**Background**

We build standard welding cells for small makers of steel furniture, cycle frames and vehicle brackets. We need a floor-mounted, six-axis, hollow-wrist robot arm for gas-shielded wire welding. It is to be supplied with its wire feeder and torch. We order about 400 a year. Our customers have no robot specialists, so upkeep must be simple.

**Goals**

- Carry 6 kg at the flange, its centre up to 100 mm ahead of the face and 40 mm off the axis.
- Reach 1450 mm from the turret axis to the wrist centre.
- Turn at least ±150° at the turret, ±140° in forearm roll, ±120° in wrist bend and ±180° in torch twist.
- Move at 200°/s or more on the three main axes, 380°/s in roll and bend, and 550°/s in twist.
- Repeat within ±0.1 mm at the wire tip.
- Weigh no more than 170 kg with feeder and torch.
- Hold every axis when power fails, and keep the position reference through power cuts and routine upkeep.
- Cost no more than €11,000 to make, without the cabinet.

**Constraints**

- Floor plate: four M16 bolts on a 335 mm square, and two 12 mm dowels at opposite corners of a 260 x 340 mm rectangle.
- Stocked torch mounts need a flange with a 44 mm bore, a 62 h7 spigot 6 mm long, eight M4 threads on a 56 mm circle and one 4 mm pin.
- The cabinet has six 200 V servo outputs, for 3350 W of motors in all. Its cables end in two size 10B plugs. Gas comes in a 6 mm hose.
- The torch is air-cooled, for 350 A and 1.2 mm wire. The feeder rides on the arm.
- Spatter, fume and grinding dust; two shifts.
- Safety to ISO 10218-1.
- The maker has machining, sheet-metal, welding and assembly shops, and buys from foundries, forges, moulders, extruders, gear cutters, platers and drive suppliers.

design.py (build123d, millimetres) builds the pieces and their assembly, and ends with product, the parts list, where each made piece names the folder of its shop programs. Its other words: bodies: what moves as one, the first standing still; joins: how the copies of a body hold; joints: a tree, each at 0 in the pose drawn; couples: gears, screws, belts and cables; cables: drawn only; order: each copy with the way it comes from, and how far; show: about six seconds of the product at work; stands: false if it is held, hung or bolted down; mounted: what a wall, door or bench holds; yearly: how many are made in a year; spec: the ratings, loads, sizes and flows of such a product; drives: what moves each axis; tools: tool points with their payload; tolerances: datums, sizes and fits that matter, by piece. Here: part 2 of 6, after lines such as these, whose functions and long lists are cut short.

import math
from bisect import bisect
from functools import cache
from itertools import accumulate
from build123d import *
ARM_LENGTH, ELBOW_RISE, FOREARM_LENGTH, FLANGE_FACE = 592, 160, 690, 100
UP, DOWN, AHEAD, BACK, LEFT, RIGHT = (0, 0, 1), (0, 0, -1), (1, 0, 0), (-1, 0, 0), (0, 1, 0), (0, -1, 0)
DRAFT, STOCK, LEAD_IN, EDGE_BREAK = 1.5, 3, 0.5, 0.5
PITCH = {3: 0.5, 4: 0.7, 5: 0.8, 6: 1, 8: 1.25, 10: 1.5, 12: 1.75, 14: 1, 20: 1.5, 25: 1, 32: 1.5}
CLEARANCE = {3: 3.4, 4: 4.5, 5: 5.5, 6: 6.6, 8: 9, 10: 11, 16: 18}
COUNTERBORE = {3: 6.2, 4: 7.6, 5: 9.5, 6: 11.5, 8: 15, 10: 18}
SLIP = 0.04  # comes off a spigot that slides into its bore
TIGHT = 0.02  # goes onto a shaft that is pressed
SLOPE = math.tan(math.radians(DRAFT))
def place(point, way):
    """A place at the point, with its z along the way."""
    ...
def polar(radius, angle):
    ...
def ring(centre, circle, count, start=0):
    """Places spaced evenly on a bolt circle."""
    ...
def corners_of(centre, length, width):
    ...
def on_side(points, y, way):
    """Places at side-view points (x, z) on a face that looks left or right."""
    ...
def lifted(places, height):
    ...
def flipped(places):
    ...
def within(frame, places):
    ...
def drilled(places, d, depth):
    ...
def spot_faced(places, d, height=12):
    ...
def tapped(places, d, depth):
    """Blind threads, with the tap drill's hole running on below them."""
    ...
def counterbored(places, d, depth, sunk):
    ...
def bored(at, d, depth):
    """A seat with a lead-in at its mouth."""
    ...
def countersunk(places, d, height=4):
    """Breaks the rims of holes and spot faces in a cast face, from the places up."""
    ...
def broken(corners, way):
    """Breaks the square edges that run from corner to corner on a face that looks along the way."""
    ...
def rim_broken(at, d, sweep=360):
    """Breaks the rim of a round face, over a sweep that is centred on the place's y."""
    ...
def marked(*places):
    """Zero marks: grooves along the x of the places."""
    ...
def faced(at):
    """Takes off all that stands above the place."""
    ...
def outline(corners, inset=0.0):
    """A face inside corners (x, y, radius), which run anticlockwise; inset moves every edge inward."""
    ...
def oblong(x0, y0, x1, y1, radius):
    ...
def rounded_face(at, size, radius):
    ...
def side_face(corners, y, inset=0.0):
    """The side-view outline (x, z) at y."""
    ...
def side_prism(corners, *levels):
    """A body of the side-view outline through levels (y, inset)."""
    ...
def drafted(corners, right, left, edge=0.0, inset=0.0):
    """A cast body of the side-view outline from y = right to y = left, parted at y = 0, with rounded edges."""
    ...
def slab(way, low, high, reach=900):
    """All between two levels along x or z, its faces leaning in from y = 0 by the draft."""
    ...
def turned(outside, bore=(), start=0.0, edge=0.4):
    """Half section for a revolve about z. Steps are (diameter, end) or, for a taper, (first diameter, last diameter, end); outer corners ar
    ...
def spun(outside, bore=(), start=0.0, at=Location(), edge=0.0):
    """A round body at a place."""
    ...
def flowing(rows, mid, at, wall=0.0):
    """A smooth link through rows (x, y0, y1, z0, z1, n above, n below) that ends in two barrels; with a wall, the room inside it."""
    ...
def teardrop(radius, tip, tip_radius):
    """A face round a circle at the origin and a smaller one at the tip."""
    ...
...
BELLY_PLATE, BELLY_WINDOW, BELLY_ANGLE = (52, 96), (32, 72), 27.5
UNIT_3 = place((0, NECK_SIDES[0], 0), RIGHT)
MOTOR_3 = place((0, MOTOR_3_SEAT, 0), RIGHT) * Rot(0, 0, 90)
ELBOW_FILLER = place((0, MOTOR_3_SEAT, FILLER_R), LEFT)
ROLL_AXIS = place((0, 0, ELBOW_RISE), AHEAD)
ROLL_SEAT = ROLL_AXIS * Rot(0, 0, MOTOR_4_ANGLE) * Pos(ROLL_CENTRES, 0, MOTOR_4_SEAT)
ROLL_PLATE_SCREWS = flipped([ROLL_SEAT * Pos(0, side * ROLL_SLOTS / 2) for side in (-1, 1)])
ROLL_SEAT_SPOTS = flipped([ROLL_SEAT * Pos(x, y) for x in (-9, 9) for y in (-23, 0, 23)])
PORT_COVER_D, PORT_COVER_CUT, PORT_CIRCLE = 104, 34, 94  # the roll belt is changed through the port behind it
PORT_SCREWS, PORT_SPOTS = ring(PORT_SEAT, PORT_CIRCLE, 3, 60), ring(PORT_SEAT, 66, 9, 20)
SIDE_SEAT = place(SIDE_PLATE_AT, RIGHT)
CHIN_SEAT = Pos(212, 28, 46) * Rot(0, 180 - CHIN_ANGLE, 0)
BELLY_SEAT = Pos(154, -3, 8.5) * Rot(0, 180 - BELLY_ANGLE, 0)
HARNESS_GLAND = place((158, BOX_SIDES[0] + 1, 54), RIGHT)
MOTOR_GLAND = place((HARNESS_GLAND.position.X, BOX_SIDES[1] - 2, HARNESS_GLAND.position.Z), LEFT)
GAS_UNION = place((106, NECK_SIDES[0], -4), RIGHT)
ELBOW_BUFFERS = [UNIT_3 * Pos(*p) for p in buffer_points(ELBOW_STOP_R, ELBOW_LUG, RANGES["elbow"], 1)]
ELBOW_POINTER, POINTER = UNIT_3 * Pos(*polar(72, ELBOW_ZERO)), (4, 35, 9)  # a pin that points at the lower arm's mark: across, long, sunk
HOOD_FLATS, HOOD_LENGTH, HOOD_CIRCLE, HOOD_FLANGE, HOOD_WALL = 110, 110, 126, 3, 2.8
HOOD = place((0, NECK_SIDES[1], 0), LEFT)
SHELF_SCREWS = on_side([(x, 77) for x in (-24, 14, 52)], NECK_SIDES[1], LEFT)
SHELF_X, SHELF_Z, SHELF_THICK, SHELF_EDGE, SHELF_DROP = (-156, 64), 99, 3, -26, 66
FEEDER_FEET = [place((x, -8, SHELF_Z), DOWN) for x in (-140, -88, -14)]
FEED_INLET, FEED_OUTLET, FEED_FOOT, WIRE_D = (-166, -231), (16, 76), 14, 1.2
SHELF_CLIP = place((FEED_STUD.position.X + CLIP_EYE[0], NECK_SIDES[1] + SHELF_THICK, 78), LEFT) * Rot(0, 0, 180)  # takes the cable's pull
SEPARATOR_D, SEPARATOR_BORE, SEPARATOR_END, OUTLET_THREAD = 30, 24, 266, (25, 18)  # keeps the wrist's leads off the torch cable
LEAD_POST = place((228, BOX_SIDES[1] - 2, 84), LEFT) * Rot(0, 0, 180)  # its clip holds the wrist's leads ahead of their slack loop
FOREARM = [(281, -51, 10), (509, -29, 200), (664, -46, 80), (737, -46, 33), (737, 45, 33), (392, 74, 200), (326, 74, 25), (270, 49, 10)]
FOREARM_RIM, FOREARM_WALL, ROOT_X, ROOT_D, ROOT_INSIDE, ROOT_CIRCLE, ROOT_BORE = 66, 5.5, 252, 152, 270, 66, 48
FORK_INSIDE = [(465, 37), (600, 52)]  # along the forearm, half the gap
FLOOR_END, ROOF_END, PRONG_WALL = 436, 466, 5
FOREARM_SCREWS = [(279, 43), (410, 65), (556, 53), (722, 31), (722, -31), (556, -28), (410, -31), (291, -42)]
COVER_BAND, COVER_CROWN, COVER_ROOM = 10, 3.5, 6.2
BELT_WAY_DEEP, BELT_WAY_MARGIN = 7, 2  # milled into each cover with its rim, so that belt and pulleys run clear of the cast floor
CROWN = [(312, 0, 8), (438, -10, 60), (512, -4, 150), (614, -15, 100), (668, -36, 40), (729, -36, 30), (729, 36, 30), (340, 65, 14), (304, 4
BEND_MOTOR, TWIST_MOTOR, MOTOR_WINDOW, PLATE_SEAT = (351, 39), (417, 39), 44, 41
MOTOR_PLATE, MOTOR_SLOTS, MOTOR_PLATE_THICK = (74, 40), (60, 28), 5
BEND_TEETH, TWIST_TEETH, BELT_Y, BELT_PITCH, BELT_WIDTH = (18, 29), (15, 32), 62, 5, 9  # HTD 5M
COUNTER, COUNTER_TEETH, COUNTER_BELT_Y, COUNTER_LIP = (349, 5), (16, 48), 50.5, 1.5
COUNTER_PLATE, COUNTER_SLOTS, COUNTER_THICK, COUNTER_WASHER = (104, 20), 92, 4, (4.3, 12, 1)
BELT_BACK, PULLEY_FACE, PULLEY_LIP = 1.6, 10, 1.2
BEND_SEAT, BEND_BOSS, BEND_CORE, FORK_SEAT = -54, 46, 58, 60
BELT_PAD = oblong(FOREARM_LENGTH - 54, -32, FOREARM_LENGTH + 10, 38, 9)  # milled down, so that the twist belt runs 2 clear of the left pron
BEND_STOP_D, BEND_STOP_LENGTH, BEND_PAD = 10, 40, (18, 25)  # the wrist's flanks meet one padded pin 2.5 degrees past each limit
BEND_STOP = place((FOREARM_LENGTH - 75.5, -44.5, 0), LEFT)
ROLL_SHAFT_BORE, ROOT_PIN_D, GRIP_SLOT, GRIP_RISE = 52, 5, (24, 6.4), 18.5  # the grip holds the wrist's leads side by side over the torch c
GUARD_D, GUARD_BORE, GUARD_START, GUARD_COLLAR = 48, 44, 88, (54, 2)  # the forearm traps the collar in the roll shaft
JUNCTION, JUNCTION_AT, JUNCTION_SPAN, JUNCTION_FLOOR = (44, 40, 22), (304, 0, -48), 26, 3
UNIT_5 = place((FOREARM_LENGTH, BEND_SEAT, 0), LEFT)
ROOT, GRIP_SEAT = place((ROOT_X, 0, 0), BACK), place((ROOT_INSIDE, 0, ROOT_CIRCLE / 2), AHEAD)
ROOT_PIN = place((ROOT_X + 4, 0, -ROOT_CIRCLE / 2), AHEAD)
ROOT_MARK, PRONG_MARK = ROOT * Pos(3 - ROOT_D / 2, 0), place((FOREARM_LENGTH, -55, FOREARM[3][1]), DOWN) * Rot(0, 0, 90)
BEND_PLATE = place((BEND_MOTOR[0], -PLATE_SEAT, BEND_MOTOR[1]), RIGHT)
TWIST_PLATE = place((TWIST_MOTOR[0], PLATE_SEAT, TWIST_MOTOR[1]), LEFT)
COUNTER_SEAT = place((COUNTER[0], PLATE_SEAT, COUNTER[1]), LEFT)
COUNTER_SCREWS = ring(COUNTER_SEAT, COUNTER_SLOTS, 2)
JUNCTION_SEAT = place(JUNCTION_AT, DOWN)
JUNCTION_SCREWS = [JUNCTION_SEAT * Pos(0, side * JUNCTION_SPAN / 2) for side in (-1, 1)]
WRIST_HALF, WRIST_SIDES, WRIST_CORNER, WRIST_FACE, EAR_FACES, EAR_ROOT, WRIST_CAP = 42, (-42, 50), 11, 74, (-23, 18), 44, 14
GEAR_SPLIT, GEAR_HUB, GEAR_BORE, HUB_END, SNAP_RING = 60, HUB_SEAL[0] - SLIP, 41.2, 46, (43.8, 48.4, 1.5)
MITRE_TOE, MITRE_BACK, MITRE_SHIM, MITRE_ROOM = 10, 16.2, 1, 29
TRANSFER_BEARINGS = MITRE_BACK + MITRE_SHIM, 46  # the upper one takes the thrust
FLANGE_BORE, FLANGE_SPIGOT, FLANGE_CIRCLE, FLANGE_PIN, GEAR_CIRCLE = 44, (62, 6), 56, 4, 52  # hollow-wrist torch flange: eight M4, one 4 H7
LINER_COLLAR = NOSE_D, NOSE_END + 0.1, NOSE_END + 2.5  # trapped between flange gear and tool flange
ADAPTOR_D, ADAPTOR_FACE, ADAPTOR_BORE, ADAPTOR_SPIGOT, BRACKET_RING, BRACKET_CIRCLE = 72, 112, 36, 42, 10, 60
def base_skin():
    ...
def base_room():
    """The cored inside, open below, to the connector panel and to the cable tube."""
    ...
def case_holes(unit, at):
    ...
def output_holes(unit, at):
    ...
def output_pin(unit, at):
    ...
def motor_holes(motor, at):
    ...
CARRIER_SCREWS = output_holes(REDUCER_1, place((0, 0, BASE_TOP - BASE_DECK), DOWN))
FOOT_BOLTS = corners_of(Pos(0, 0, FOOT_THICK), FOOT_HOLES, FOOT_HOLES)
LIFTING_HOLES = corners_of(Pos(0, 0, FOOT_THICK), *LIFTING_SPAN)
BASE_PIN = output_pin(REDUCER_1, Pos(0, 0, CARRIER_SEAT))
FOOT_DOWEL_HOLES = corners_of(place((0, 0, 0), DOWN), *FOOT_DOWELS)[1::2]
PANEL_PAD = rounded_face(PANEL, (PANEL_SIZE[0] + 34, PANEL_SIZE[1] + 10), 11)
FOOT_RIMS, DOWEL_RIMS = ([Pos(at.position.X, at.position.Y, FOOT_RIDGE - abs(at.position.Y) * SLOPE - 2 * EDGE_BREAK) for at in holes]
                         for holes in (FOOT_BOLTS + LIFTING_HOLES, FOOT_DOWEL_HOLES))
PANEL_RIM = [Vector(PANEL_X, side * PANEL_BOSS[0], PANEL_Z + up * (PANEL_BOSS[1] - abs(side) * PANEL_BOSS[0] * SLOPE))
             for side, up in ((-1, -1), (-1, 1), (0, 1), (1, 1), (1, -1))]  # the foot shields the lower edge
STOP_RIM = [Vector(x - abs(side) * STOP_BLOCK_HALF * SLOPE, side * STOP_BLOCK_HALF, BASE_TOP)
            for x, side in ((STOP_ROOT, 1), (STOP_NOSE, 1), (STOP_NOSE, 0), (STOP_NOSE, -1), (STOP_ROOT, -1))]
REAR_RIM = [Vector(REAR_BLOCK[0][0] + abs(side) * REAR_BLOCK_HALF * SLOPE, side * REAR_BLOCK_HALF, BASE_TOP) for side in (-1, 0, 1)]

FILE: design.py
def make_base():
    top = place((0, 0, BASE_TOP), UP)
    with BuildPart() as base:
        add(base_skin())
        add(base_room(), mode=Mode.SUBTRACT)
        faced(place((0, 0, 0), DOWN))
        chamfer(base.faces().sort_by(Axis.Z)[0].outer_wire().edges(), EDGE_BREAK)
        faced(top)
        broken(STOP_RIM, UP)
        broken(REAR_RIM, UP)
        extrude(PANEL_PAD, 10, mode=Mode.SUBTRACT)
        broken(PANEL_RIM, BACK)
        bored(top, REDUCER_1["out"], BASE_TOP - CARRIER_SEAT)
        bored(place((0, 0, CARRIER_SEAT), UP), TUBE_FOOT[0], TUBE_FOOT[1])
        drilled(CARRIER_SCREWS, CLEARANCE[10], BASE_DECK)
        spot_faced(CARRIER_SCREWS, 20, 4)
        drilled([BASE_PIN], REDUCER_1["pin"], DOWEL_LENGTH[REDUCER_1["pin"]] / 2)
        spot_faced(FOOT_BOLTS + LIFTING_HOLES, FOOT_SEAT_D)
        countersunk(FOOT_RIMS, FOOT_SEAT_D)
        for bolt, eyebolt in zip(FOOT_BOLTS, LIFTING_HOLES):
            bored(bolt, CLEARANCE[16], FOOT_THICK)
            bored(eyebolt, LIFTING_THREAD, FOOT_THICK)
        drilled(FOOT_DOWEL_HOLES, FOOT_DOWEL_D, FOOT_THICK + 10)
        countersunk(DOWEL_RIMS, FOOT_DOWEL_D)
        bored(TURRET_BUFFER, STOP_D, STOP_SUNK)
        marked(BASE_MARK)
        spot_faced([BASE_UNION, BASE_EARTH, BASE_ANCHOR], 26, 4)
        tapped([*PANEL_SCREWS, BASE_ANCHOR], 5, 10)
        drilled([BASE_UNION], GAS_THREAD[0], BASE_WALL + 3)
        drilled([DRAIN_MOUTH], *DRAIN_GROOVE)
        drilled([DRAIN_MOUTH], DRAIN_D, DRAIN_DOWN)
        spot_faced([BASE_DRAIN], FILLER_WAY, 5)
        drilled([BASE_DRAIN], 10, 12)
        drilled([BASE_DRAIN], DRAIN_D, DRAIN_ACROSS)
        tapped([BASE_EARTH], 8, 15)
    return base.part


def deck_plan(z, flats):
    """The turret's eight-sided deck, creased at front and rear for the draft."""
    side, crease = flats * math.tan(math.radians(20)), 50 * SLOPE
    half = [(flats, side, 14), (side, flats, 14), (-side, flats, 14), (-flats, side, 14)]
    return (Plane.XY.offset(z) * outline([(flats + crease, 0), *half, (-flats - crease, 0), *[(x, -y, r) for x, y, r in half[::-1]]])).outer_wire()


@cache
def turret_skin():
    with BuildPart() as skin:
        add(Solid.make_loft([deck_plan(*row) for row in DECK_ROWS], ruled=True))
        add(spun([(SKIRT_D, DECK_ROWS[1][0] - 1)], start=SKIRT_FOOT - 10))
        add(spun([(74, 88, -10), (88, 12)], start=-30, at=STOOL_FOOT * Rot(180, 0, 0)))
        add(slab(UP, SKIRT_FOOT - 5.5, DECK_TOP), mode=Mode.INTERSECT)
        add(drafted(TURRET_LUG, -8, 8, 2))
        add(drafted(TURRET_GUSSET, -20, 20, 2))
        add(drafted(CHEEK, -STOCK, CHEEK_THICK + STOCK, 2.5))
    return skin.part


@cache
def turret_rooms():
    """The cores of the two reducer seats."""
    seat = UNIT_1.position.Z
    return [spun([(SKIRT_BORE - 6, seat - STOCK), (GEAR_ROOM_D, GEAR_ROOM_TOP - 2), (TUBE_SEAL[0] - 3, DECK_TOP + 30)], start=SKIRT_FOOT - 36, edge=3),
            spun([(REDUCER_2["pilot"] - 6, REDUCER_2["sunk"] - 1), (MOTOR_1000["pilot"] - 6, MOTOR_2_SEAT + STOCK), (MOTOR_RECESS - 6, CHEEK_THICK + 28)],
                 start=-28,
                 at=UNIT_2 * Rot(180, 0, 0), edge=3)]


def sealed_pilot(motor, at, depth):
    """Pilot and groove of the O-ring on the face that a motor stands on."""
    face, (inner, outer, deep) = at * Rot(180, 0, 0), MOTOR_GROOVE
    bored(face, motor["pilot"], depth)
    add(spun([(outer, 1)], [(inner, 1)], -deep, face), mode=Mode.SUBTRACT)


def motor_seat(motor, at, depth):
    sealed_pilot(motor, at, depth)
    tapped(flipped(motor_holes(motor, at)), motor["screw"], 12)


def stop_seats(places):
    spot_faced(places, BUFFER_D + 2, 5)
    for at in places:
        bored(at, STOP_D, STOP_SUNK)


def grease_inlet(at):
    spot_faced([at], FILLER_WAY, 20)
    drilled([at], 10, 22)


SADDLE_PAD = rounded_face(SADDLE, (SADDLE_HOLES + 24, 24), 11)


def make_turret():
    foot, seat = place((0, 0, SKIRT_FOOT), DOWN), UNIT_1.position.Z
    with BuildPart() as turret:
        add(turret_skin())
        add(turret_rooms(), mode=Mode.SUBTRACT)
        # Axis 1
        faced(foot)
        bored(foot, SKIRT_BORE, seat - SKIRT_FOOT)
        bored(UNIT_1, REDUCER_1["pilot"], REDUCER_1["sunk"] + 3)
        tapped(case_holes(REDUCER_1, UNIT_1), REDUCER_1["screw"], 19)
        room = place((0, 0, GEAR_ROOM_TOP), DOWN)
        spot_faced([room], CENTRE_BEARING[1] + 15, 5)
        bored(room, CENTRE_BEARING[1] + TIGHT, CENTRE_BEARING[2])
        drilled([room], CENTRE_BEARING[1] - 8, TUBE_SEAL_Z - GEAR_ROOM_TOP)
        bored(place((0, 0, TUBE_SEAL_Z), DOWN), TUBE_SEAL[1], TUBE_SEAL[2])
        drilled([room], TUBE_SEAL[0] + 3, 40)
        spot_faced(flipped([STOOL_FOOT]), MOTOR_RECESS)
        motor_seat(MOTOR_1000, STOOL_FOOT, 3.5)
        drilled(flipped([STOOL_FOOT]), PINION_WAY, 26)
        extrude(SADDLE_PAD, 8, mode=Mode.SUBTRACT)
        spot_faced([TURRET_ANCHOR], 26, 4)
        tapped([*SADDLE_SCREWS, TURRET_ANCHOR], 5, 10)
        drilled(lifted(TURRET_PLUGS, 3), 10, 32)
        marked(TURRET_MARK)
        # Axis 2
        spot_faced([UNIT_2], REDUCER_2["flange"] + 7)
        bored(UNIT_2, REDUCER_2["pilot"], REDUCER_2["sunk"] + 2)
        tapped(case_holes(REDUCER_2, UNIT_2), REDUCER_2["screw"], 13)
        stop_seats(SHOULDER_BUFFERS)
        extrude(CHEEK_PAD, 4, mode=Mode.SUBTRACT)
        spot_faced([BONDING_SEAT], 26, 5)
        tapped([BONDING_SEAT], 8, 15)
        spot_faced([CAP], CAP_FLANGE[0] + 4)
        bored(CAP, MOTOR_RECESS, CHEEK_THICK - MOTOR_2_SEAT)
        motor_seat(MOTOR_1000, MOTOR_2, 22)
        grease_inlet(SHOULDER_FILLER)
        tapped(ring(CAP, CAP_CIRCLE, 4, 45), 4, 10)
        tapped([ZERO_TAB], 4, 7)
        drilled([ZERO_TAB * TAB_PIN], TAB_PIN_D, TAB_PIN_HOLE)
    return turret.part


ARM_PLANE = Plane(origin=(0, 0, 0), x_dir=UP, z_dir=LEFT)


def hub_place(hub, y, way):
    return place((0, y, hub["z"]), way)


def hub_d(hub):
    """A hub's diameter at its machined face."""
    return hub["d"] + 2 * STOCK * SLOPE


def drop_face(hub, y, inset=0.0):
    """The teardrop opening over a hub of the lower arm."""
    radius, tip, tip_radius = hub["drop"]
    return hub_place(hub, y, RIGHT) * teardrop(radius - inset, tip, tip_radius - inset)


def boss(at, d, length):
    """A drafted boss whose top is at the place."""
    return spun([(d + 2 * length * SLOPE, d, 0)], start=-length, at=at, edge=1.5)


def stop_lug(hub, lug, inner, top):
    """A cast sector beside a hub, from the arm's parting up to y = top."""
    angles = [(lug["angle"] + side * lug["spread"] / 2, radius) for side, radius in ((-1, 5), (0, 40), (1, 5))]
    corners = [(*polar(lug["outer"], a), r) for a, r in angles] + [(*polar(inner, a), r) for a, r in angles[::-1]]
    return Pos(0, 0, hub["z"]) * side_prism(corners, (ARM_PARTING + 8, (ARM_PARTING + 8 - top) * SLOPE), (top, 0))


ARM_LUGS = (SHOULDER_HUB, SHOULDER_LUG), (ELBOW_HUB, ELBOW_LUG)
ARM_PINS = [output_pin(unit, hub_place(hub, seat - unit["face"], LEFT))
            for hub, unit, seat in ((SHOULDER_HUB, REDUCER_2, 0), (ELBOW_HUB, REDUCER_3, NECK_SIDES[0]))]


def lug_top(hub, lug):
    x, z = polar((lug["inner"] + lug["outer"]) / 2, lug["angle"])
    return place((x, lug["top"], hub["z"] + z), LEFT)


@cache
def arm_skin():
    with BuildPart() as skin:
        add(flowing(ARM_ROWS, ARM_PARTING, ARM_PLANE))
        for hub in (SHOULDER_HUB, ELBOW_HUB):
            add(boss(hub_place(hub, hub["face"] + STOCK, LEFT), hub["d"], hub["face"] + STOCK - ARM_PARTING))
            add(boss(hub_place(hub, hub["recess"], RIGHT), DRAIN_BOSS, 24), mode=Mode.SUBTRACT)
        for hub, lug in ARM_LUGS:
            add(stop_lug(hub, lug, lug["inner"], lug["top"]))
            add(stop_lug(hub, dict(lug, outer=lug["outer"] - 5, spread=lug["spread"] - 12), hub["d"] / 2 - 6, hub["face"] - 2))  # ties it to the hub
        add([boss(post, 17, 30) for post in on_side([*GUIDE_POSTS, *RESTING_PADS, ARM_BONDING], GUIDE_FOOT - 2, RIGHT)])
    return skin.part


@cache
def arm_room():
    """The core: the hollow of the arm less its two flanges and its bosses, with the ways out."""
    with BuildPart() as room:
        add(flowing(ARM_ROWS, ARM_PARTING, ARM_PLANE, ARM_WALL))
        add([boss(hub_place(hub, hub["floor"] - FLOOR_STOCK, RIGHT), hub["d"] + 20, 40) for hub in (SHOULDER_HUB, ELBOW_HUB)], mode=Mode.SUBTRACT)
        add([boss(lug_top(hub, lug) * Pos(0, 0, hub["floor"] - lug["top"]) * Rot(180, 0, 0), 40, 24) for hub, lug in ARM_LUGS], mode=Mode.SUBTRACT)
        add([boss(post, 16, 30) for post in on_side([*GUIDE_POSTS, ARM_BONDING], GUIDE_FOOT + 22, LEFT)], mode=Mode.SUBTRACT)
        for hub in (SHOULDER_HUB, ELBOW_HUB):
            loft([drop_face(hub, -100), drop_face(hub, -146, 46 * SLOPE)])
        add(side_prism(CORE_WINDOW, (-100, 0), (-146, 46 * SLOPE)))
    return room.part


def make_lower_arm():
    with BuildPart() as arm:
        add(arm_skin())
        add(arm_room(), mode=Mode.SUBTRACT)
        for hub, unit, seat in ((SHOULDER_HUB, REDUCER_2, 0), (ELBOW_HUB, REDUCER_3, NECK_SIDES[0])):
            face, floor = hub_place(hub, hub["face"], LEFT), hub_place(hub, hub["floor"], RIGHT)
            spot_faced([face], hub["d"] + 6, 5)
            rim_broken(face, hub_d(hub))
            bored(face, unit["out"], hub["face"] - seat + unit["face"])
            add(spun([(hub["pad"], 4)], [(DRAIN_BOSS, 4)], at=floor), mode=Mode.SUBTRACT)
            drilled(output_holes(unit, floor), CLEARANCE[unit["out_screw"]], 25)
            drilled(lifted([floor], FLOOR_STOCK), 10, 25)  # grease drain
        drilled(ARM_PINS, REDUCER_2["pin"], 20)
        marked(*ARM_MARKS)
        extrude(side_face(*HUB_FLAT), ELBOW_HUB["face"] - HUB_FLAT[1], dir=LEFT, mode=Mode.SUBTRACT)
        tapped(within(HUB_PLATE_SEAT, HUB_PLATE_HOLES), 3, 9)
        tapped(on_side([COVER_SCREW], SHOULDER_HUB["floor"], RIGHT), 4, 10)
        spot_faced(on_side([*GUIDE_POSTS, *RESTING_PADS, ARM_BONDING], GUIDE_FOOT, RIGHT), 22, 4)
        tapped(on_side([*GUIDE_POSTS, ARM_BONDING], GUIDE_FOOT, RIGHT), 5, 14)
    return arm.part


def plate_screws(seat, size):
    return corners_of(seat, size[0] - 10, size[1] - 10)


def lobe(d, start, end, edge):
    """A round body on the axis of the roll motor."""
    return spun([(d, end - MOTOR_4_SEAT)], start=start - MOTOR_4_SEAT, at=ROLL_SEAT, edge=edge)


@cache
def elbow_skin():
    (rear, front), (x, y, z) = BARREL_X, SIDE_PLATE_AT
    with BuildPart() as skin:
        add(spun([(BARREL_D - 20, BARREL_D + 6, rear + 14), (BARREL_D + 6, BARREL_D, front + 10)], start=rear - 6, at=ROLL_AXIS))
        add(lobe(LOBE_D, rear - 6, 140, 5))
        add(drafted(oblong(rear - 6, ROLL_SEAT.position.Z - LOBE_D / 2 - 2, rear + 10, ROLL_SEAT.position.Z, 2), 0, BOX_SIDES[1] - 1))  # lets the lobe draw
        add(slab(AHEAD, rear, front + 5), mode=Mode.INTERSECT)
        add(drafted(BOX_RIGHT, BOX_SIDES[0], 0, 6))
        add(drafted(BOX_LEFT, 0, BOX_SIDES[1], 4))
        add(drafted(NECK, NECK_SIDES[0] - 2, NECK_SIDES[1] + 2, 4))
        add(drafted(oblong(x - SIDE_PLATE[0] / 2 - 3, z - SIDE_PLATE[1] / 2 - 3, x + SIDE_PLATE[0] / 2 + 3, z + SIDE_PLATE[1] / 2 + 12, 6), y - 2, -20))
    return skin.part


@cache
def elbow_rooms():
    """The core of barrel, box and neck, and the core of the hub."""
    rear, front = BARREL_X
    inside = MOTOR_4_SEAT + ELBOW_WALL
    with BuildPart() as room:
        add(spun([(CABLE_PORT, inside), (BARREL_ROOM, front - 26), (SLEEVE_D - 6, front + 36)], start=rear - 26, at=ROLL_AXIS, edge=3))
        add(lobe(LOBE_D - 2 * ELBOW_WALL, inside + 0.5, 132, 2))
        add(side_prism([(130, 2, 6), (184, 31, 20), (214, 55, 6), (214, 130, 6), (108, 130, 6), (108, 66, 20)], (BOX_SIDES[0] + ELBOW_WALL, 0),
                       (BOX_SIDES[1] - ELBOW_WALL, 0)))
        add(side_prism(CHIN_ROOM, (BOX_SIDES[0] + ELBOW_WALL, 0), (-ELBOW_WALL, 0)))
        add(side_prism(NECK_ROOM, (NECK_SIDES[0] + ELBOW_WALL, 0), (NECK_SIDES[1] - ELBOW_WALL, 0)))
        add(spun([(BUFFER_D, 0)], start=NECK_SIDES[0] - NECK_SIDES[1], at=ELBOW_BUFFERS[1]), mode=Mode.SUBTRACT)
    hub = spun([(REDUCER_3["pilot"] - 6, REDUCER_3["sunk"] - 1), (MOTOR_750["pilot"] - 6, MOTOR_3_SEAT - NECK_SIDES[0] + STOCK),
                (MOTOR_RECESS - 6, NECK_SIDES[1] - NECK_SIDES[0] + 27)], start=-27, at=UNIT_3 * Rot(180, 0, 0), edge=3)
    return [room.part, hub]


SIDE_PAD, SIDE_HATCHWAY = rounded_face(SIDE_SEAT, (SIDE_PLATE[0] + 8, SIDE_PLATE[1] + 4), 6), rounded_face(SIDE_SEAT * Pos(-4, -3), SIDE_WINDOW, 6)
CHIN_PAD, CHIN_HATCHWAY = rounded_face(CHIN_SEAT, (CHIN_PLATE[0] + 4, CHIN_PLATE[1] + 4), 6), rounded_face(CHIN_SEAT * Pos(5, 0), CHIN_WINDOW, 6)
BELLY_PAD, BELLY_HATCHWAY = rounded_face(BELLY_SEAT, (BELLY_PLATE[0] + 4, BELLY_PLATE[1] + 4), 6), rounded_face(BELLY_SEAT, BELLY_WINDOW, 6)
SLEEVE_SCREWS = ring(ROLL_AXIS * Pos(0, 0, BARREL_X[1]), SLEEVE_CIRCLE, 8, 22.5)
HOOD_PAD = side_face(oblong(-80, -80, 75, 100, 11), NECK_SIDES[1])
SIDE_BOSS = [size / 2 + 3 + SIDE_PLATE_AT[1] * SLOPE for size in SIDE_PLATE]  # half its width and height at the hatch's seat
SIDE_RIM = [Vector(SIDE_PLATE_AT) + Vector(side * SIDE_BOSS[0], 0, up * SIDE_BOSS[1]) for side, up in ((1, 0.5), (1, -1), (-1, -1), (-1, 0.5))]


def make_elbow_housing():
    mouth = ROLL_AXIS * Pos(0, 0, BARREL_X[1])
    with BuildPart() as housing:
        add(elbow_skin())
        add(elbow_rooms(), mode=Mode.SUBTRACT)
        # Right side: reducer 3, buffers, harness and service plate
        spot_faced([UNIT_3], REDUCER_3["flange"] + 5, 4)
        bored(UNIT_3, REDUCER_3["pilot"], REDUCER_3["sunk"] + 2)
        tapped(case_holes(REDUCER_3, UNIT_3), REDUCER_3["screw"], 14)
        stop_seats(ELBOW_BUFFERS)
        spot_faced([GAS_UNION, ELBOW_POINTER], 24, 4)
        drilled([ELBOW_POINTER], POINTER[0], POINTER[2])
        drilled([GAS_UNION], GAS_THREAD[0], ELBOW_WALL + 3)
        spot_faced([HARNESS_GLAND, MOTOR_GLAND], 46, 4)
        drilled([HARNESS_GLAND, MOTOR_GLAND], 32, ELBOW_WALL + 2)
        extrude(SIDE_PAD, 12, mode=Mode.SUBTRACT)
        broken(SIDE_RIM, RIGHT)
        extrude(SIDE_HATCHWAY, -30, mode=Mode.SUBTRACT)
        tapped(plate_screws(SIDE_SEAT, SIDE_PLATE), 3, 7)
        # Left side: motor 3, its hood and the feeder shelf
        extrude(HOOD_PAD, -4, mode=Mode.SUBTRACT)
        bored(HOOD, MOTOR_RECESS, NECK_SIDES[1] - MOTOR_3_SEAT)
        motor_seat(MOTOR_750, MOTOR_3, 22)
        grease_inlet(ELBOW_FILLER)
        tapped(ring(HOOD, HOOD_CIRCLE, 4, 45), 4, 10)
        tapped(SHELF_SCREWS, 6, 13)
        spot_faced([LEAD_POST], 16, 4)
        tapped([LEAD_POST], 5, 11)
        # Front: the roll cartridge
        faced(mouth)
        rim_broken(mouth, BARREL_D, BARREL_RIM)
        bored(mouth, SLEEVE_D, 28)
        tapped(SLEEVE_SCREWS, 4, 12)
        # Rear: the port's cover and the roll motor
        spot_faced(PORT_SPOTS + ROLL_SEAT_SPOTS, ROLL_SEAT_D, 6)
        drilled(PORT_SCREWS, 4, ELBOW_WALL + 4)
        drilled(flipped([ROLL_SEAT]), ROLL_PORT, ELBOW_WALL + 3)
        tapped(ROLL_PLATE_SCREWS, 4, ELBOW_WALL + 4)
        # Chin: the connector hatch
        extrude(CHIN_PAD, 6, mode=Mode.SUBTRACT)
        extrude(CHIN_HATCHWAY, -10, mode=Mode.SUBTRACT)
        tapped(plate_screws(CHIN_SEAT, CHIN_PLATE), 3, 7)
        # Belly: the hatch through which the gas hose is plugged in
        extrude(BELLY_PAD, 6, mode=Mode.SUBTRACT)
        extrude(BELLY_HATCHWAY, -10, mode=Mode.SUBTRACT)
        drilled(plate_screws(BELLY_SEAT, BELLY_PLATE), 3, 11)
    return housing.part


def fork_plan(outset, start):
    """The gap between the prongs seen from above, widened by outset, as a tall prism."""
    (x0, y0), (x1, y1) = FORK_INSIDE
    half = [(start, y0 + outset, 4), (x0, y0 + outset, 60), (x1, y1 + outset, 60), (FOREARM_LENGTH + 80, y1 + outset, 4)]
    return Solid.extrude(Plane.XY.offset(-100) * outline([(x, -y, r) for x, y, r in half] + half[::-1]), (0, 0, 200))


@cache
def forearm_skin():
    rim = FOREARM_RIM + 2
    with BuildPart() as skin:
        add(spun([(ROOT_D, ROOT_X + 12), (ROOT_D, 126, ROOT_X + 17), (126, 84, ROOT_X + 75)], start=ROOT_X - 10, at=place((0, 0, 0), AHEAD)))
        add(slab(AHEAD, ROOT_X - 4.5, FOREARM_LENGTH), mode=Mode.INTERSECT)
        add(drafted(FOREARM, -rim, rim, inset=-FOREARM_RIM * SLOPE))
        add(forearm_trays(), mode=Mode.SUBTRACT)
        add([boss(place((FOREARM_LENGTH, side * (BEND_BOSS - 2), 0), (0, -side, 0)), BEND_CORE, 30) for side in (-1, 1)], mode=Mode.SUBTRACT)
    return skin.part


def forearm_trays():
    """The two belt rooms, less their screw bosses and seats."""
    trays = []
    for side, way in ((-1, RIGHT), (1, LEFT)):
        with BuildPart() as tray:
            add(side_prism(FOREARM, (side * 30, FOREARM_WALL + 36 * SLOPE), (side * 72, FOREARM_WALL - 6 * SLOPE)))
            add(fork_plan(PRONG_WALL + 1, 200), mode=Mode.SUBTRACT)
            add([boss(at, 11, 50) for at in on_side(FOREARM_SCREWS, side * 76, way)], mode=Mode.SUBTRACT)
            if side > 0:
                add(side_prism(oblong(FOREARM_LENGTH - 44, -70, FOREARM_LENGTH + 70, 80, 4), (FORK_SEAT - 10, -0.5), (FORK_SEAT + 1.5, 0)), mode=Mode.SUBTRACT)
        trays.append(tray.part)
    return trays

@cache
def forearm_room():
    """The core: the hollow root, the gap of the fork, and the windows for the motors."""
    with BuildPart() as room:
        add(side_prism(FOREARM, (-60, FOREARM_WALL - 1), (60, FOREARM_WALL - 1)))
        add(side_prism([(FLOOR_END, -80), (FOREARM_LENGTH + 90, -80), (FOREARM_LENGTH + 90, 95), (ROOF_END, 95), (ROOF_END, 20), (FLOOR_END, 0)], (-60, 0),
                       (60, 0)))
        add(fork_plan(0, 200), mode=Mode.INTERSECT)
        add([boss(place((FOREARM_LENGTH, -BEND_BOSS, 0), LEFT), 88, 12), boss(BEND_STOP, 24, 12)], mode=Mode.SUBTRACT)
        add(spun([(ROOT_BORE - 6, ROOT_INSIDE + 2), (84, ROOT_INSIDE + 22)], start=ROOT_X - 30, at=place((0, 0, 0), AHEAD), edge=2) & fork_plan(-0.5, 200))
        for side in (-1, 1):
            add(side_prism(oblong(BEND_MOTOR[0] - 40, 19, TWIST_MOTOR[0] + 40, 90, 6), (side * 31, 0), (side * 45, -3)), mode=Mode.SUBTRACT)
        add(Pos(JUNCTION_AT[0], 0, -50) * Box(18, 44, 22), mode=Mode.SUBTRACT)
        add([spun([(12, 18, 0)], start=-10, at=at) for at in COUNTER_SCREWS], mode=Mode.SUBTRACT)
        half = MOTOR_WINDOW / 2
        for x, z in (BEND_MOTOR, TWIST_MOTOR):
            add(side_prism(oblong(x - half, z - half, x + half, z + half, 4), (-47, 0), (47, 0)))
    return room.part


ROOT_SCREWS = ring(place((ROOT_INSIDE, 0, 0), AHEAD), ROOT_CIRCLE, 4, 45)

JUNCTION_PAD = rounded_face(JUNCTION_SEAT, (JUNCTION[0] + 2, JUNCTION[1] + 2), 9)
COUNTER_PAD = rounded_face(COUNTER_SEAT, (COUNTER_PLATE[0] + 6, COUNTER_PLATE[1] + 2), 5.5)


def forearm_rim(side):
    return side_face(FOREARM, side * FOREARM_RIM, -0.6)


def motor_pad(plate):
    return rounded_face(plate, (MOTOR_PLATE[0] + 6, MOTOR_PLATE[1] + 2), 5.5)


def make_forearm():
    with BuildPart() as forearm:
        add(forearm_skin())
        add(forearm_room(), mode=Mode.SUBTRACT)
        for side, way, plate in ((-1, RIGHT, BEND_PLATE), (1, LEFT, TWIST_PLATE)):
            extrude(forearm_rim(side), 5, dir=way, mode=Mode.SUBTRACT)
            tapped(on_side(FOREARM_SCREWS, side * FOREARM_RIM, way), 3, 8)
            extrude(motor_pad(plate), 30, mode=Mode.SUBTRACT)
            drilled(corners_of(plate, *MOTOR_SLOTS), 4, 12)
        extrude(COUNTER_PAD, 30, mode=Mode.SUBTRACT)
        drilled(COUNTER_SCREWS, 4, 12)
        # Bend axis
        seat = UNIT_5 * Rot(180, 0, 0)
        spot_faced([seat], REDUCER_5["flange"] + 1, 14)
        bored(seat, REDUCER_5["pilot"], 10)
        drilled(flipped(case_holes(REDUCER_5, UNIT_5)), REDUCER_5["screw"], 10)
        seat = place((FOREARM_LENGTH, FORK_SEAT, 0), LEFT)
        spot_faced([seat], FORK_BEARING[1] + 12, 8)
        extrude(side_face(BELT_PAD, FORK_SEAT), 8, dir=LEFT, mode=Mode.SUBTRACT)
        bored(seat, FORK_BEARING[1] + TIGHT, 10)
        drilled([BEND_STOP], BEND_STOP_D, 16)
        marked(PRONG_MARK, ROOT_MARK)
        # Root
        faced(ROOT)
        bored(ROOT, ROLL_BEARING[0], 4)
        drilled([ROOT], ROOT_BORE, 24)
        spot_faced([place((ROOT_INSIDE, 0, 0), AHEAD)], 81, 3)
        drilled(ROOT_SCREWS, CLEARANCE[8], 16)
        drilled([GRIP_SEAT], 4, 16)
        drilled(flipped([ROOT_PIN]), ROOT_PIN_D + TIGHT, 16)
        # Junction cap
        extrude(JUNCTION_PAD, 14, mode=Mode.SUBTRACT)
        drilled(JUNCTION_SCREWS, 4, 12)
        drilled([JUNCTION_SEAT], 9, 12)
    return forearm.part


def over_rim(side, height):
    """The y of a height over a rim of the forearm; side is -1 on the right and 1 on the left."""
    return side * (FOREARM_RIM + height)


@cache
def cover_skin(side):
    with BuildPart() as skin:
        add(side_prism(FOREARM, (over_rim(side, -2), -2 * SLOPE), (over_rim(side, COVER_BAND), COVER_BAND * SLOPE)))
        fillet(skin.faces().sort_by(Axis((0, 0, 0), (0, side, 0)))[-1].edges(), 3)
        add(side_prism(CROWN, (over_rim(side, COVER_BAND - 0.5), -3), (over_rim(side, COVER_BAND + COVER_CROWN), 3)))
    return skin.part


@cache
def cover_room(side):
    with BuildPart() as room:
        add(side_prism(FOREARM, (over_rim(side, -3), FOREARM_WALL - 0.5), (over_rim(side, COVER_ROOM), FOREARM_WALL + 1)))
        add(side_prism(CROWN, (over_rim(side, COVER_ROOM - 0.5), 1.5), (over_rim(side, COVER_ROOM + COVER_CROWN), 5)))
        add([spun([(11, 13, 20)], at=at) for at in on_side(FOREARM_SCREWS, over_rim(side, -5), (0, side, 0))], mode=Mode.SUBTRACT)
    return room.part


def cover_rims(side):
    return on_side(FOREARM_SCREWS, over_rim(side, COVER_BAND - EDGE_BREAK), (0, side, 0))


def belt_way(side):
    """The milled floor of a cover, over its belt and both pulleys."""
    (x, z), teeth = (COUNTER, TWIST_TEETH) if side > 0 else (BEND_MOTOR, BEND_TEETH)
    small, large = (pulley_d(t) / 2 + BELT_BACK + BELT_WAY_MARGIN for t in teeth)
    return Plane.XZ.offset(-over_rim(side, BELT_WAY_DEEP)) * Pos(FOREARM_LENGTH, 0) * teardrop(large, (x - FOREARM_LENGTH, z), small)


def forearm_cover(side):
    way = (0, side, 0)
    with BuildPart() as cover:
        add(cover_skin(side))
        add(cover_room(side), mode=Mode.SUBTRACT)
        faced(place((FOREARM_LENGTH, side * FOREARM_RIM, 0), (0, -side, 0)))
        chamfer(cover.faces().sort_by(Axis((0, 0, 0), way))[0].outer_wire().edges(), EDGE_BREAK)
        extrude(belt_way(side), BELT_WAY_DEEP, dir=(0, -side, 0), mode=Mode.SUBTRACT)
        counterbored(on_side(FOREARM_SCREWS, over_rim(side, COVER_BAND + 4), way), 3, COVER_BAND + 4, 8)
        countersunk(cover_rims(side), COUNTERBORE[3])
    return cover.part


def make_right_cover():
    return forearm_cover(-1)


def make_left_cover():
    return forearm_cover(1)


@cache
def cap_skin():
    top = CAP_D - 2 * CAP_LENGTH * SLOPE
    rib = spun([(6, 5, CAP_LENGTH - 24), (5, 1, CAP_LENGTH - 18)], start=3, at=Pos(CAP_D / 2 - 0.8, 0) * Rot(0, -DRAFT, 0))
    with BuildPart() as cap:
        revolve(turned([(CAP_FLANGE[0] + 0.4, CAP_FLANGE[0], CAP_FLANGE[1] + 2), (CAP_D + 5, CAP_D, CAP_FLANGE[1] + 4), (CAP_D, top, CAP_LENGTH)], start=-2,
                       edge=0), Axis.Z)
        fillet(cap.edges().group_by(Axis.Z)[-1], 6)
        with PolarLocations(0, CAP_RIBS):
            add(rib)
    return cap.part


def cap_room():
    return spun([(CAP_D - 2 * CAP_WALL, CAP_D - 2 * CAP_LENGTH * SLOPE - 2 * CAP_WALL, CAP_LENGTH - CAP_WALL)], start=-5, edge=2.5)


CAP_NOTCH = oblong(-CAP_FLANGE[0] / 2 - 10, -19, -CAP_D / 2 + 14, 23, 7), 34  # for the motor's power plug and its encoder's lead

CAP_RELIEF = CAP_CIRCLE - 8, 4  # the seat of the screws' heads


def make_motor_cap():
    holes = ring(Pos(0, 0, CAP_FLANGE[1]), CAP_CIRCLE, 4, 45)
    with BuildPart() as cap:
        add(cap_skin())
        add(cap_room(), mode=Mode.SUBTRACT)
        faced(place((0, 0, 0), DOWN))
        revolve(turned([(CAP_FLANGE[0] + 4, CAP_FLANGE[1] + CAP_RELIEF[1])], [(CAP_RELIEF[0], CAP_FLANGE[1] + CAP_RELIEF[1])], CAP_FLANGE[1], 0), Axis.Z,
                mode=Mode.SUBTRACT)
        drilled(holes, CLEARANCE[4], CAP_FLANGE[1])
        extrude(outline(CAP_NOTCH[0]), CAP_NOTCH[1], mode=Mode.SUBTRACT)
    return cap.part


# ================================================================ moulded covers
MOULD_CORNER, MOULD_ROOT = 1.5, 0.8  # radii inside the corners of walls, and at the roots of posts and ribs


def drop_cover(hub, dish, slant, corner=0.0):
    """Adds a dished teardrop that lies just inside the opening over a hub; corner is the radius round the dish's floor."""
    back = COVER_FACE + COVER_WALL
    body = loft([drop_face(hub, back, COVER_GAP), drop_face(hub, back + dish, COVER_GAP + slant - 2)], mode=Mode.PRIVATE).solid()
    hollow = loft([drop_face(hub, COVER_FACE, COVER_GAP + 2), drop_face(hub, COVER_FACE + dish, COVER_GAP + slant)], mode=Mode.PRIVATE).solid()
    if corner:
        body, hollow = (solid.fillet(radius, solid.edges().group_by(Axis.Y)[-1]) for solid, radius in ((body, corner + COVER_WALL), (hollow, corner)))
    extrude(drop_face(hub, COVER_FACE, COVER_GAP), -COVER_WALL)
    add(body)
    add(hollow, mode=Mode.SUBTRACT)


def cover_post(x, z, dish, floor, d):
    """Adds the post through which a screw draws a cover to the floor of a hub."""
    at, length = place((x, COVER_FACE + dish, z), LEFT), floor - COVER_FACE - dish
    add(spun([(d + 5.6, d + 4.6, length)], start=1, at=at))
    add(spun([(d, d + 1, length)], at=at), mode=Mode.SUBTRACT)


def make_shoulder_cover():
    with BuildPart() as cover:
        drop_cover(SHOULDER_HUB, COVER_DISH, 10.5, MOULD_CORNER)
        cover_post(*COVER_SCREW, COVER_DISH, SHOULDER_HUB["floor"], CLEARANCE[4])
        for root, tip in zip(on_side(COVER_FEET, COVER_FACE + COVER_DISH + 1, RIGHT), on_side(COVER_FEET, SHOULDER_HUB["floor"], RIGHT)):
            loft([root * Face.make_rect(12, 2.2), tip * Face.make_rect(10, 1.3)])
        back = cover.faces().filter_by(Axis.Y).filter_by_position(Axis.Y, COVER_FACE + COVER_DISH + 1, SHOULDER_HUB["floor"] - 1)[0]
        fillet(back.inner_wires().edges(), MOULD_ROOT)
    return cover.part


ELBOW_DISH = 4


def make_elbow_cover():
    with BuildPart() as cover:
        drop_cover(ELBOW_HUB, ELBOW_DISH, 4.5)
        cover_post(0, ARM_LENGTH, ELBOW_DISH, ELBOW_HUB["floor"] - FLOOR_STOCK, CLEARANCE[10])
    return cover.part


def eight_sided(flats, z, radius):
    return Plane.XY.offset(z) * outline([(*polar(flats / 2 / math.cos(math.pi / 8), 22.5 + 45 * k), radius) for k in range(8)])


HOOD_HOLES = ring(Pos(0, 0, HOOD_FLANGE), HOOD_CIRCLE, 4, 45)
# Two windows let in air and the motor's leads
HOOD_WINDOWS = [rounded_face(Rot(0, 0, angle) * place((HOOD_FLATS / 2 + 1, 0, HOOD_LENGTH - 44), AHEAD), (30, 58), 6) for angle in (0, 90)]


def hood_body(rows, corner):
    """A body through rows (flats, z, radius), rounded at both edges of its chamfer."""
    body = Solid.make_loft([eight_sided(*row).outer_wire() for row in rows], ruled=True)
    return body.fillet(corner, [edge for edge in body.edges() if edge.bounding_box().size.Z < 0.01 and edge.center().Z > 1])


def hood_room():
    inside = HOOD_FLATS - 2 * HOOD_WALL
    return hood_body([(inside, 0, 9), (inside - 4, HOOD_LENGTH - 9, 9), (HOOD_FLATS - 20.5, HOOD_LENGTH - HOOD_WALL, 6)], MOULD_CORNER)


def make_motor_hood():
    with BuildPart() as hood:
        add(hood_body([(HOOD_FLATS, 0, 12), (HOOD_FLATS - 4, HOOD_LENGTH - 8, 12), (HOOD_FLATS - 17, HOOD_LENGTH, 8)], MOULD_CORNER + HOOD_WALL))
        with BuildSketch():
            with PolarLocations(HOOD_CIRCLE / 2 - 6, 4, 45):
                RectangleRounded(25, 14, 6)
        extrude(amount=HOOD_FLANGE)
        add(hood_room(), mode=Mode.SUBTRACT)
        drilled(HOOD_HOLES, CLEARANCE[4], HOOD_FLANGE)
        for window in HOOD_WINDOWS:
            extrude(window, -8, mode=Mode.SUBTRACT)
    return hood.part


JUNCTION_HOLES = [Pos(0, y, JUNCTION_FLOOR) for y in (-JUNCTION_SPAN / 2, JUNCTION_SPAN / 2)]


def make_junction_cap():
    (length, width, high), wall, well = JUNCTION, 2.5, COUNTERBORE[4]
    with BuildPart() as cap:
        loft([rounded_face(Location(), (length, width), 8), rounded_face(Pos(0, 0, high), (length - 10, width - 2), 8)])
        fillet(cap.edges().group_by(Axis.Z)[-1], 3)
        with BuildPart(mode=Mode.SUBTRACT) as room:
            loft([rounded_face(Location(), (length - 2 * wall, width - 2 * wall), 5.5),
                  rounded_face(Pos(0, 0, high - wall), (length - 9 - 2 * wall, width - 2 - 2 * wall), 5.5)])
            add([spun([(well + 4, well + 5, high)], start=-JUNCTION_FLOOR, at=at) for at in JUNCTION_HOLES], mode=Mode.SUBTRACT)
            fillet(room.faces().sort_by(Axis.Z)[-1].edges(), MOULD_CORNER)
        add([spun([(CLEARANCE[4], 0), (well, well + 0.7, high)], start=-JUNCTION_FLOOR, at=at) for at in JUNCTION_HOLES], mode=Mode.SUBTRACT)
    return cap.part


# ================================================================ sheet metal
SOCKETS = [Pos(y, 0, PANEL_THICK) for y in SOCKET_Y]
BATTERY_SEAT = Pos(BOARD_Y, 0, PANEL_THICK)
STANDOFFS, BATTERY_HOLES = corners_of(BATTERY_SEAT, *BOARD_HOLES), ring(Location(), BATTERY_SPAN, 2, 90)


def make_connector_panel():
    with BuildPart() as panel:
        extrude(rounded_face(Location(), PANEL_SIZE, 6), PANEL_THICK)
        drilled(plate_screws(Pos(0, 0, PANEL_THICK), (PANEL_SIZE[0] - 4, PANEL_SIZE[1] - 4)), CLEARANCE[5], PANEL_THICK)
        for socket in SOCKETS:
            extrude(rounded_face(socket, SOCKET_CUT, 3), -PANEL_THICK, mode=Mode.SUBTRACT)
            drilled(corners_of(socket, *SOCKET_SCREWS), 4, PANEL_THICK)
        drilled(STANDOFFS, 4.2, PANEL_THICK)
        extrude(rounded_face(BATTERY_SEAT, BATTERY_WAY, 3), -PANEL_THICK, mode=Mode.SUBTRACT)
        drilled(within(BATTERY_SEAT, BATTERY_HOLES), 4, PANEL_THICK)
    return panel.part


def make_battery_hatch():
    with BuildPart() as plate:
        extrude(rounded_face(Location(), BATTERY_HATCH, 4), PLATE_THICK)
        drilled(lifted(BATTERY_HOLES, PLATE_THICK), CLEARANCE[4], PLATE_THICK)
    return plate.part


def guide_section(z, more=0.0):
    """The channel's section, with more on both faces of its sheet."""
    x0, x1, t, outer, rim = GUIDE_X[0] - more, GUIDE_X[1] + more, GUIDE_THICK + 2 * more, GUIDE_FOOT - GUIDE_DEPTH - more, GUIDE_FOOT - 0.5
    outside, inside = 2 * GUIDE_THICK + more, GUIDE_THICK - more
    return Plane.XY.offset(z) * outline([(x0, outer, outside), (x1, outer, outside), (x1, rim), (x1 - t, rim), (x1 - t, outer + t, inside),
                                         (x0 + t, outer + t, inside), (x0 + t, rim), (x0, rim)])


def make_cable_guide():
    with BuildPart() as guide:
        extrude(guide_section(GUIDE_Z[0]), GUIDE_Z[1] - GUIDE_Z[0])
        drilled(on_side(GUIDE_POSTS, GUIDE_FOOT - GUIDE_DEPTH, RIGHT), CLEARANCE[5], GUIDE_THICK)
        drilled([GUIDE_EYELET], GUIDE_EYELET_D, GUIDE_THICK)
    return guide.part


def make_feeder_shelf():
    t, y, z = SHELF_THICK, NECK_SIDES[1], SHELF_Z
    section = [(SHELF_EDGE, z), (y, z, t), (y, SHELF_DROP), (y + t, SHELF_DROP), (y + t, z + t, 2 * t), (SHELF_EDGE, z + t)]
    with BuildPart() as shelf:
        extrude(Plane.YZ.offset(SHELF_X[0]) * outline(section), SHELF_X[1] - SHELF_X[0], dir=AHEAD)
        drilled(lifted(SHELF_SCREWS, t) + FEEDER_FEET, CLEARANCE[6], t)
        drilled([SHELF_CLIP], 5, t)
    return shelf.part


def hatch(size):
    with BuildPart() as plate:
        extrude(rounded_face(Location(), size, 4), PLATE_THICK)
        drilled(plate_screws(Pos(0, 0, PLATE_THICK), size), CLEARANCE[3], PLATE_THICK)
    return plate.part


def make_side_hatch():
    return hatch(SIDE_PLATE)


def make_chin_hatch():
    return hatch(CHIN_PLATE)


def make_belly_hatch():
    return hatch(BELLY_PLATE)


def make_hub_plate():
    with BuildPart() as plate:
        extrude(rounded_face(Location(), HUB_PLATE, 2), PLATE_THICK)
        drilled(lifted(HUB_PLATE_HOLES, PLATE_THICK), CLEARANCE[3], PLATE_THICK)
    return plate.part


def make_port_cover():
    with BuildPart() as cover:
        with BuildSketch() as plan:
            Circle(PORT_COVER_D / 2)
            split(bisect_by=Plane.YZ.offset(PORT_COVER_CUT), keep=Keep.BOTTOM)
            fillet(plan.vertices().group_by(Axis.X)[-1], 4)
            Circle(GUARD_D / 2 + 1, mode=Mode.SUBTRACT)
        extrude(amount=PLATE_THICK)
        drilled(ring(Pos(0, 0, PLATE_THICK), PORT_CIRCLE, 3, 60), CLEARANCE[4], PLATE_THICK)
    return cover.part


def make_zero_tab():
    tip, heel, width, thick = TAB_SIZE
    with BuildPart() as tab:
        extrude(outline([(tip, 0, 1), (tip + 9, -width / 2, 2), (heel, -width / 2, 2), (heel, width / 2, 2), (tip + 9, width / 2, 2)]), thick)
        drilled([Pos(0, 0, thick)], CLEARANCE[4], thick)
        drilled([TAB_PIN * Pos(0, 0, thick)], TAB_PIN_D + TIGHT, thick)
    return tab.part


def motor_plate(motor, size, radius, slots):
    """A motor's plate; its slots run along the belt, which is tensioned by sliding it."""
    top = Pos(0, 0, MOTOR_PLATE_THICK)
    with BuildPart() as plate:
        with BuildSketch():
            RectangleRounded(*size, radius)
            with Locations(*slots):
                SlotOverall(CLEARANCE[4] + 2.5, CLEARANCE[4], mode=Mode.SUBTRACT)
        extrude(amount=MOTOR_PLATE_THICK)
        drilled([top], motor["pilot"], MOTOR_PLATE_THICK)
        drilled(motor_holes(motor, top), 4, MOTOR_PLATE_THICK)
    return plate.part


def make_wrist_motor_plate():
    return motor_plate(MOTOR_100, MOTOR_PLATE, 4, corners_of(Location(), *MOTOR_SLOTS))


def make_roll_motor_plate():
    return motor_plate(MOTOR_400, ROLL_PLATE, 12, [Pos(0, side * ROLL_SLOTS / 2) for side in (-1, 1)])


def make_counter_plate():
    with BuildPart() as plate:
        with BuildSketch():
            RectangleRounded(*COUNTER_PLATE, 5)
            with Locations(*ring(Location(), COUNTER_SLOTS, 2)):
                SlotOverall(CLEARANCE[4] + 2.5, CLEARANCE[4], mode=Mode.SUBTRACT)
        extrude(amount=COUNTER_THICK)
        drilled([Pos(0, 0, COUNTER_THICK)], COUNTER_BEARING[0], COUNTER_THICK)
    return plate.part


def make_battery_board():
    with BuildPart() as board:
        extrude(rounded_face(Location(), BOARD_SIZE, 2), BOARD_THICK)
        drilled(corners_of(Pos(0, 0, BOARD_THICK), *BOARD_HOLES), 3.2, BOARD_THICK)
        drilled([Pos(x + across, y - back, BOARD_THICK) for x, y in CELLS for across, back in CELL_PEGS], 2.65, BOARD_THICK)
    return board.part


# ================================================================ turned pieces
def plain_round(outside, bore=(), start=0.0, edge=0.4):
    with BuildPart() as piece:
        revolve(turned(outside, bore, start, edge), Axis.Z)
    return piece.part


def flat_on(d, start, end):
    """Cuts a flat on the +x side of a shaft."""
    with Locations((d / 2 - FLAT, 0, start)):
        Box(d, d, end - start, align=(Align.MIN, Align.CENTER, Align.MIN), mode=Mode.SUBTRACT)


def radial(radius, z, angle=0):
    """A place on the outside of a round piece, looking out."""
    return Rot(0, 0, angle) * place((radius, 0, z), AHEAD)


def make_cable_tube():
    foot = CARRIER_SEAT - TUBE_FOOT[1]
    return plain_round([(TUBE_FOOT[0] - SLIP, CARRIER_SEAT), (TUBE_SEAL[0], TUBE_TOP)], [(TUBE_BORE, TUBE_TOP)], foot, 0.8)


def make_guard_tube():
    end = ROOT_X + 4
    outside = [(GUARD_D, end - 30), (ROLL_SHAFT_BORE + 4 * TIGHT, end - GUARD_COLLAR[1]), (GUARD_COLLAR[0], end)]
    return plain_round(outside, [(GUARD_BORE, end)], GUARD_START, 0.3)


SEPARATOR_START, SEPARATOR_TAPPED = FEED_OUTLET[1] - OUTLET_THREAD[1], OUTLET_THREAD[1] + 3


def make_separator():
    """Stands still with the torch cable inside it, while the wrist's leads wind round it. It covers the power block's end too."""
    with BuildPart() as tube:
        revolve(turned([(SEPARATOR_D, SEPARATOR_END)], [(SEPARATOR_BORE, SEPARATOR_END)], SEPARATOR_START, 1), Axis.Z)
        drilled([place((0, 0, SEPARATOR_START), DOWN)], OUTLET_THREAD[0], SEPARATOR_TAPPED)
    return tube.part


def make_wrist_liner():
    """Keeps the torch cable off the steel of the hollow wrist, and off the adaptor."""
    (collar, start, stop), end, mouth = LINER_COLLAR, FLANGE_FACE - 1, GEAR_BORE - 4.2
    bore = [(mouth, end - 25), (mouth, ADAPTOR_BORE - 3, end - 4), (ADAPTOR_BORE - 3, end)]
    return plain_round([(GEAR_BORE - 0.3, start), (collar, stop), (FLANGE_BORE - 0.3, end)], bore, EAR_ROOT + 1, 0.4)


def make_stop_pin():
    d, deep = STOP_THREAD
    with BuildPart() as pin:
        revolve(turned([(STOP_D + 2 * TIGHT, STOP_HIGH)], start=-STOP_SUNK, edge=1), Axis.Z)
        drilled([Pos(0, 0, STOP_HIGH)], d, deep)
        drilled([Pos(0, 0, STOP_HIGH)], d - PITCH[d], STOP_HIGH + STOP_SUNK)  # lets the air out of the seat
    return pin.part


def make_guide_post():
    return plain_round([(9, POST_LENGTH)], [(CLEARANCE[5], POST_LENGTH)])


SPACER = 10.5, 8.1  # outside and bore: it touches the inner rings only


def make_bearing_spacer():
    length = TRANSFER_BEARINGS[1] - TRANSFER_BEARINGS[0] - SMALL_BEARING[2]
    return plain_round([(SPACER[0], length)], [(SPACER[1], length)], edge=0.2)


def make_mitre_shim():
    """Lapped to the mounting distance marked on its mitre gear; it hands the gear's thrust on to the bearing."""
    return plain_round([(SPACER[0], MITRE_BACK + MITRE_SHIM)], [(SPACER[1], MITRE_BACK + MITRE_SHIM)], MITRE_BACK, 0)


ELBOW_CAP_THREAD, ELBOW_CAP_TOP = (-38, -24), 4.5
SPANNER_HOLES = ring(Pos(0, 0, ELBOW_CAP_TOP), 30, 2)  # for a pin spanner


def make_elbow_cap():
    """Holds the elbow cover; with sealant on its thread, it closes the grease drain of axis 3."""
    tip, end = ELBOW_CAP_THREAD
    with BuildPart() as cap:
        revolve(turned([(8, 10, tip + 1), (10, end), (7.5, end + 4), (10, 0), (ELBOW_CAP_D, 2), (ELBOW_CAP_D, ELBOW_CAP_D - 7, ELBOW_CAP_TOP)],
                       start=tip, edge=0), Axis.Z)
        drilled(SPANNER_HOLES, 3, ELBOW_CAP_TOP)
    return cap.part


PINION_Z = 4, 39, 51, 67  # hub, neck, teeth and end, from the motor's face
PINION_HUB, PINION_NECK, PINION_BEVEL = 29, 20, 1.2  # the hob runs out over neck and bevel
KEY_RELIEF, KEY_RELIEF_D = radial(PINION_HUB / 2, KEY_START + KEY_LENGTH), 7  # the slotting tool runs out into it


def make_turret_pinion():
    hub, neck, teeth, end = PINION_Z
    with BuildPart() as pinion:
        revolve(turned([(PINION_HUB, neck - PINION_BEVEL), (PINION_HUB, PINION_HUB - 2 * PINION_BEVEL, neck), (PINION_NECK, teeth + 1)], start=hub), Axis.Z)
        extrude(Plane.XY.offset(teeth) * gear_face(TURRET_MODULE, TURRET_TEETH[0], TURRET_BACKLASH), end - teeth)
        bored(place((0, 0, hub), DOWN), MOTOR_1000["shaft"], MOTOR_1000["reach"] + 1 - hub)
        drilled([Pos(0, 0, end)], CLEARANCE[6], end - hub)
        drilled([KEY_RELIEF], KEY_RELIEF_D, 8)
        key_slot(hub, KEY_RELIEF.position.Z)
    return pinion.part
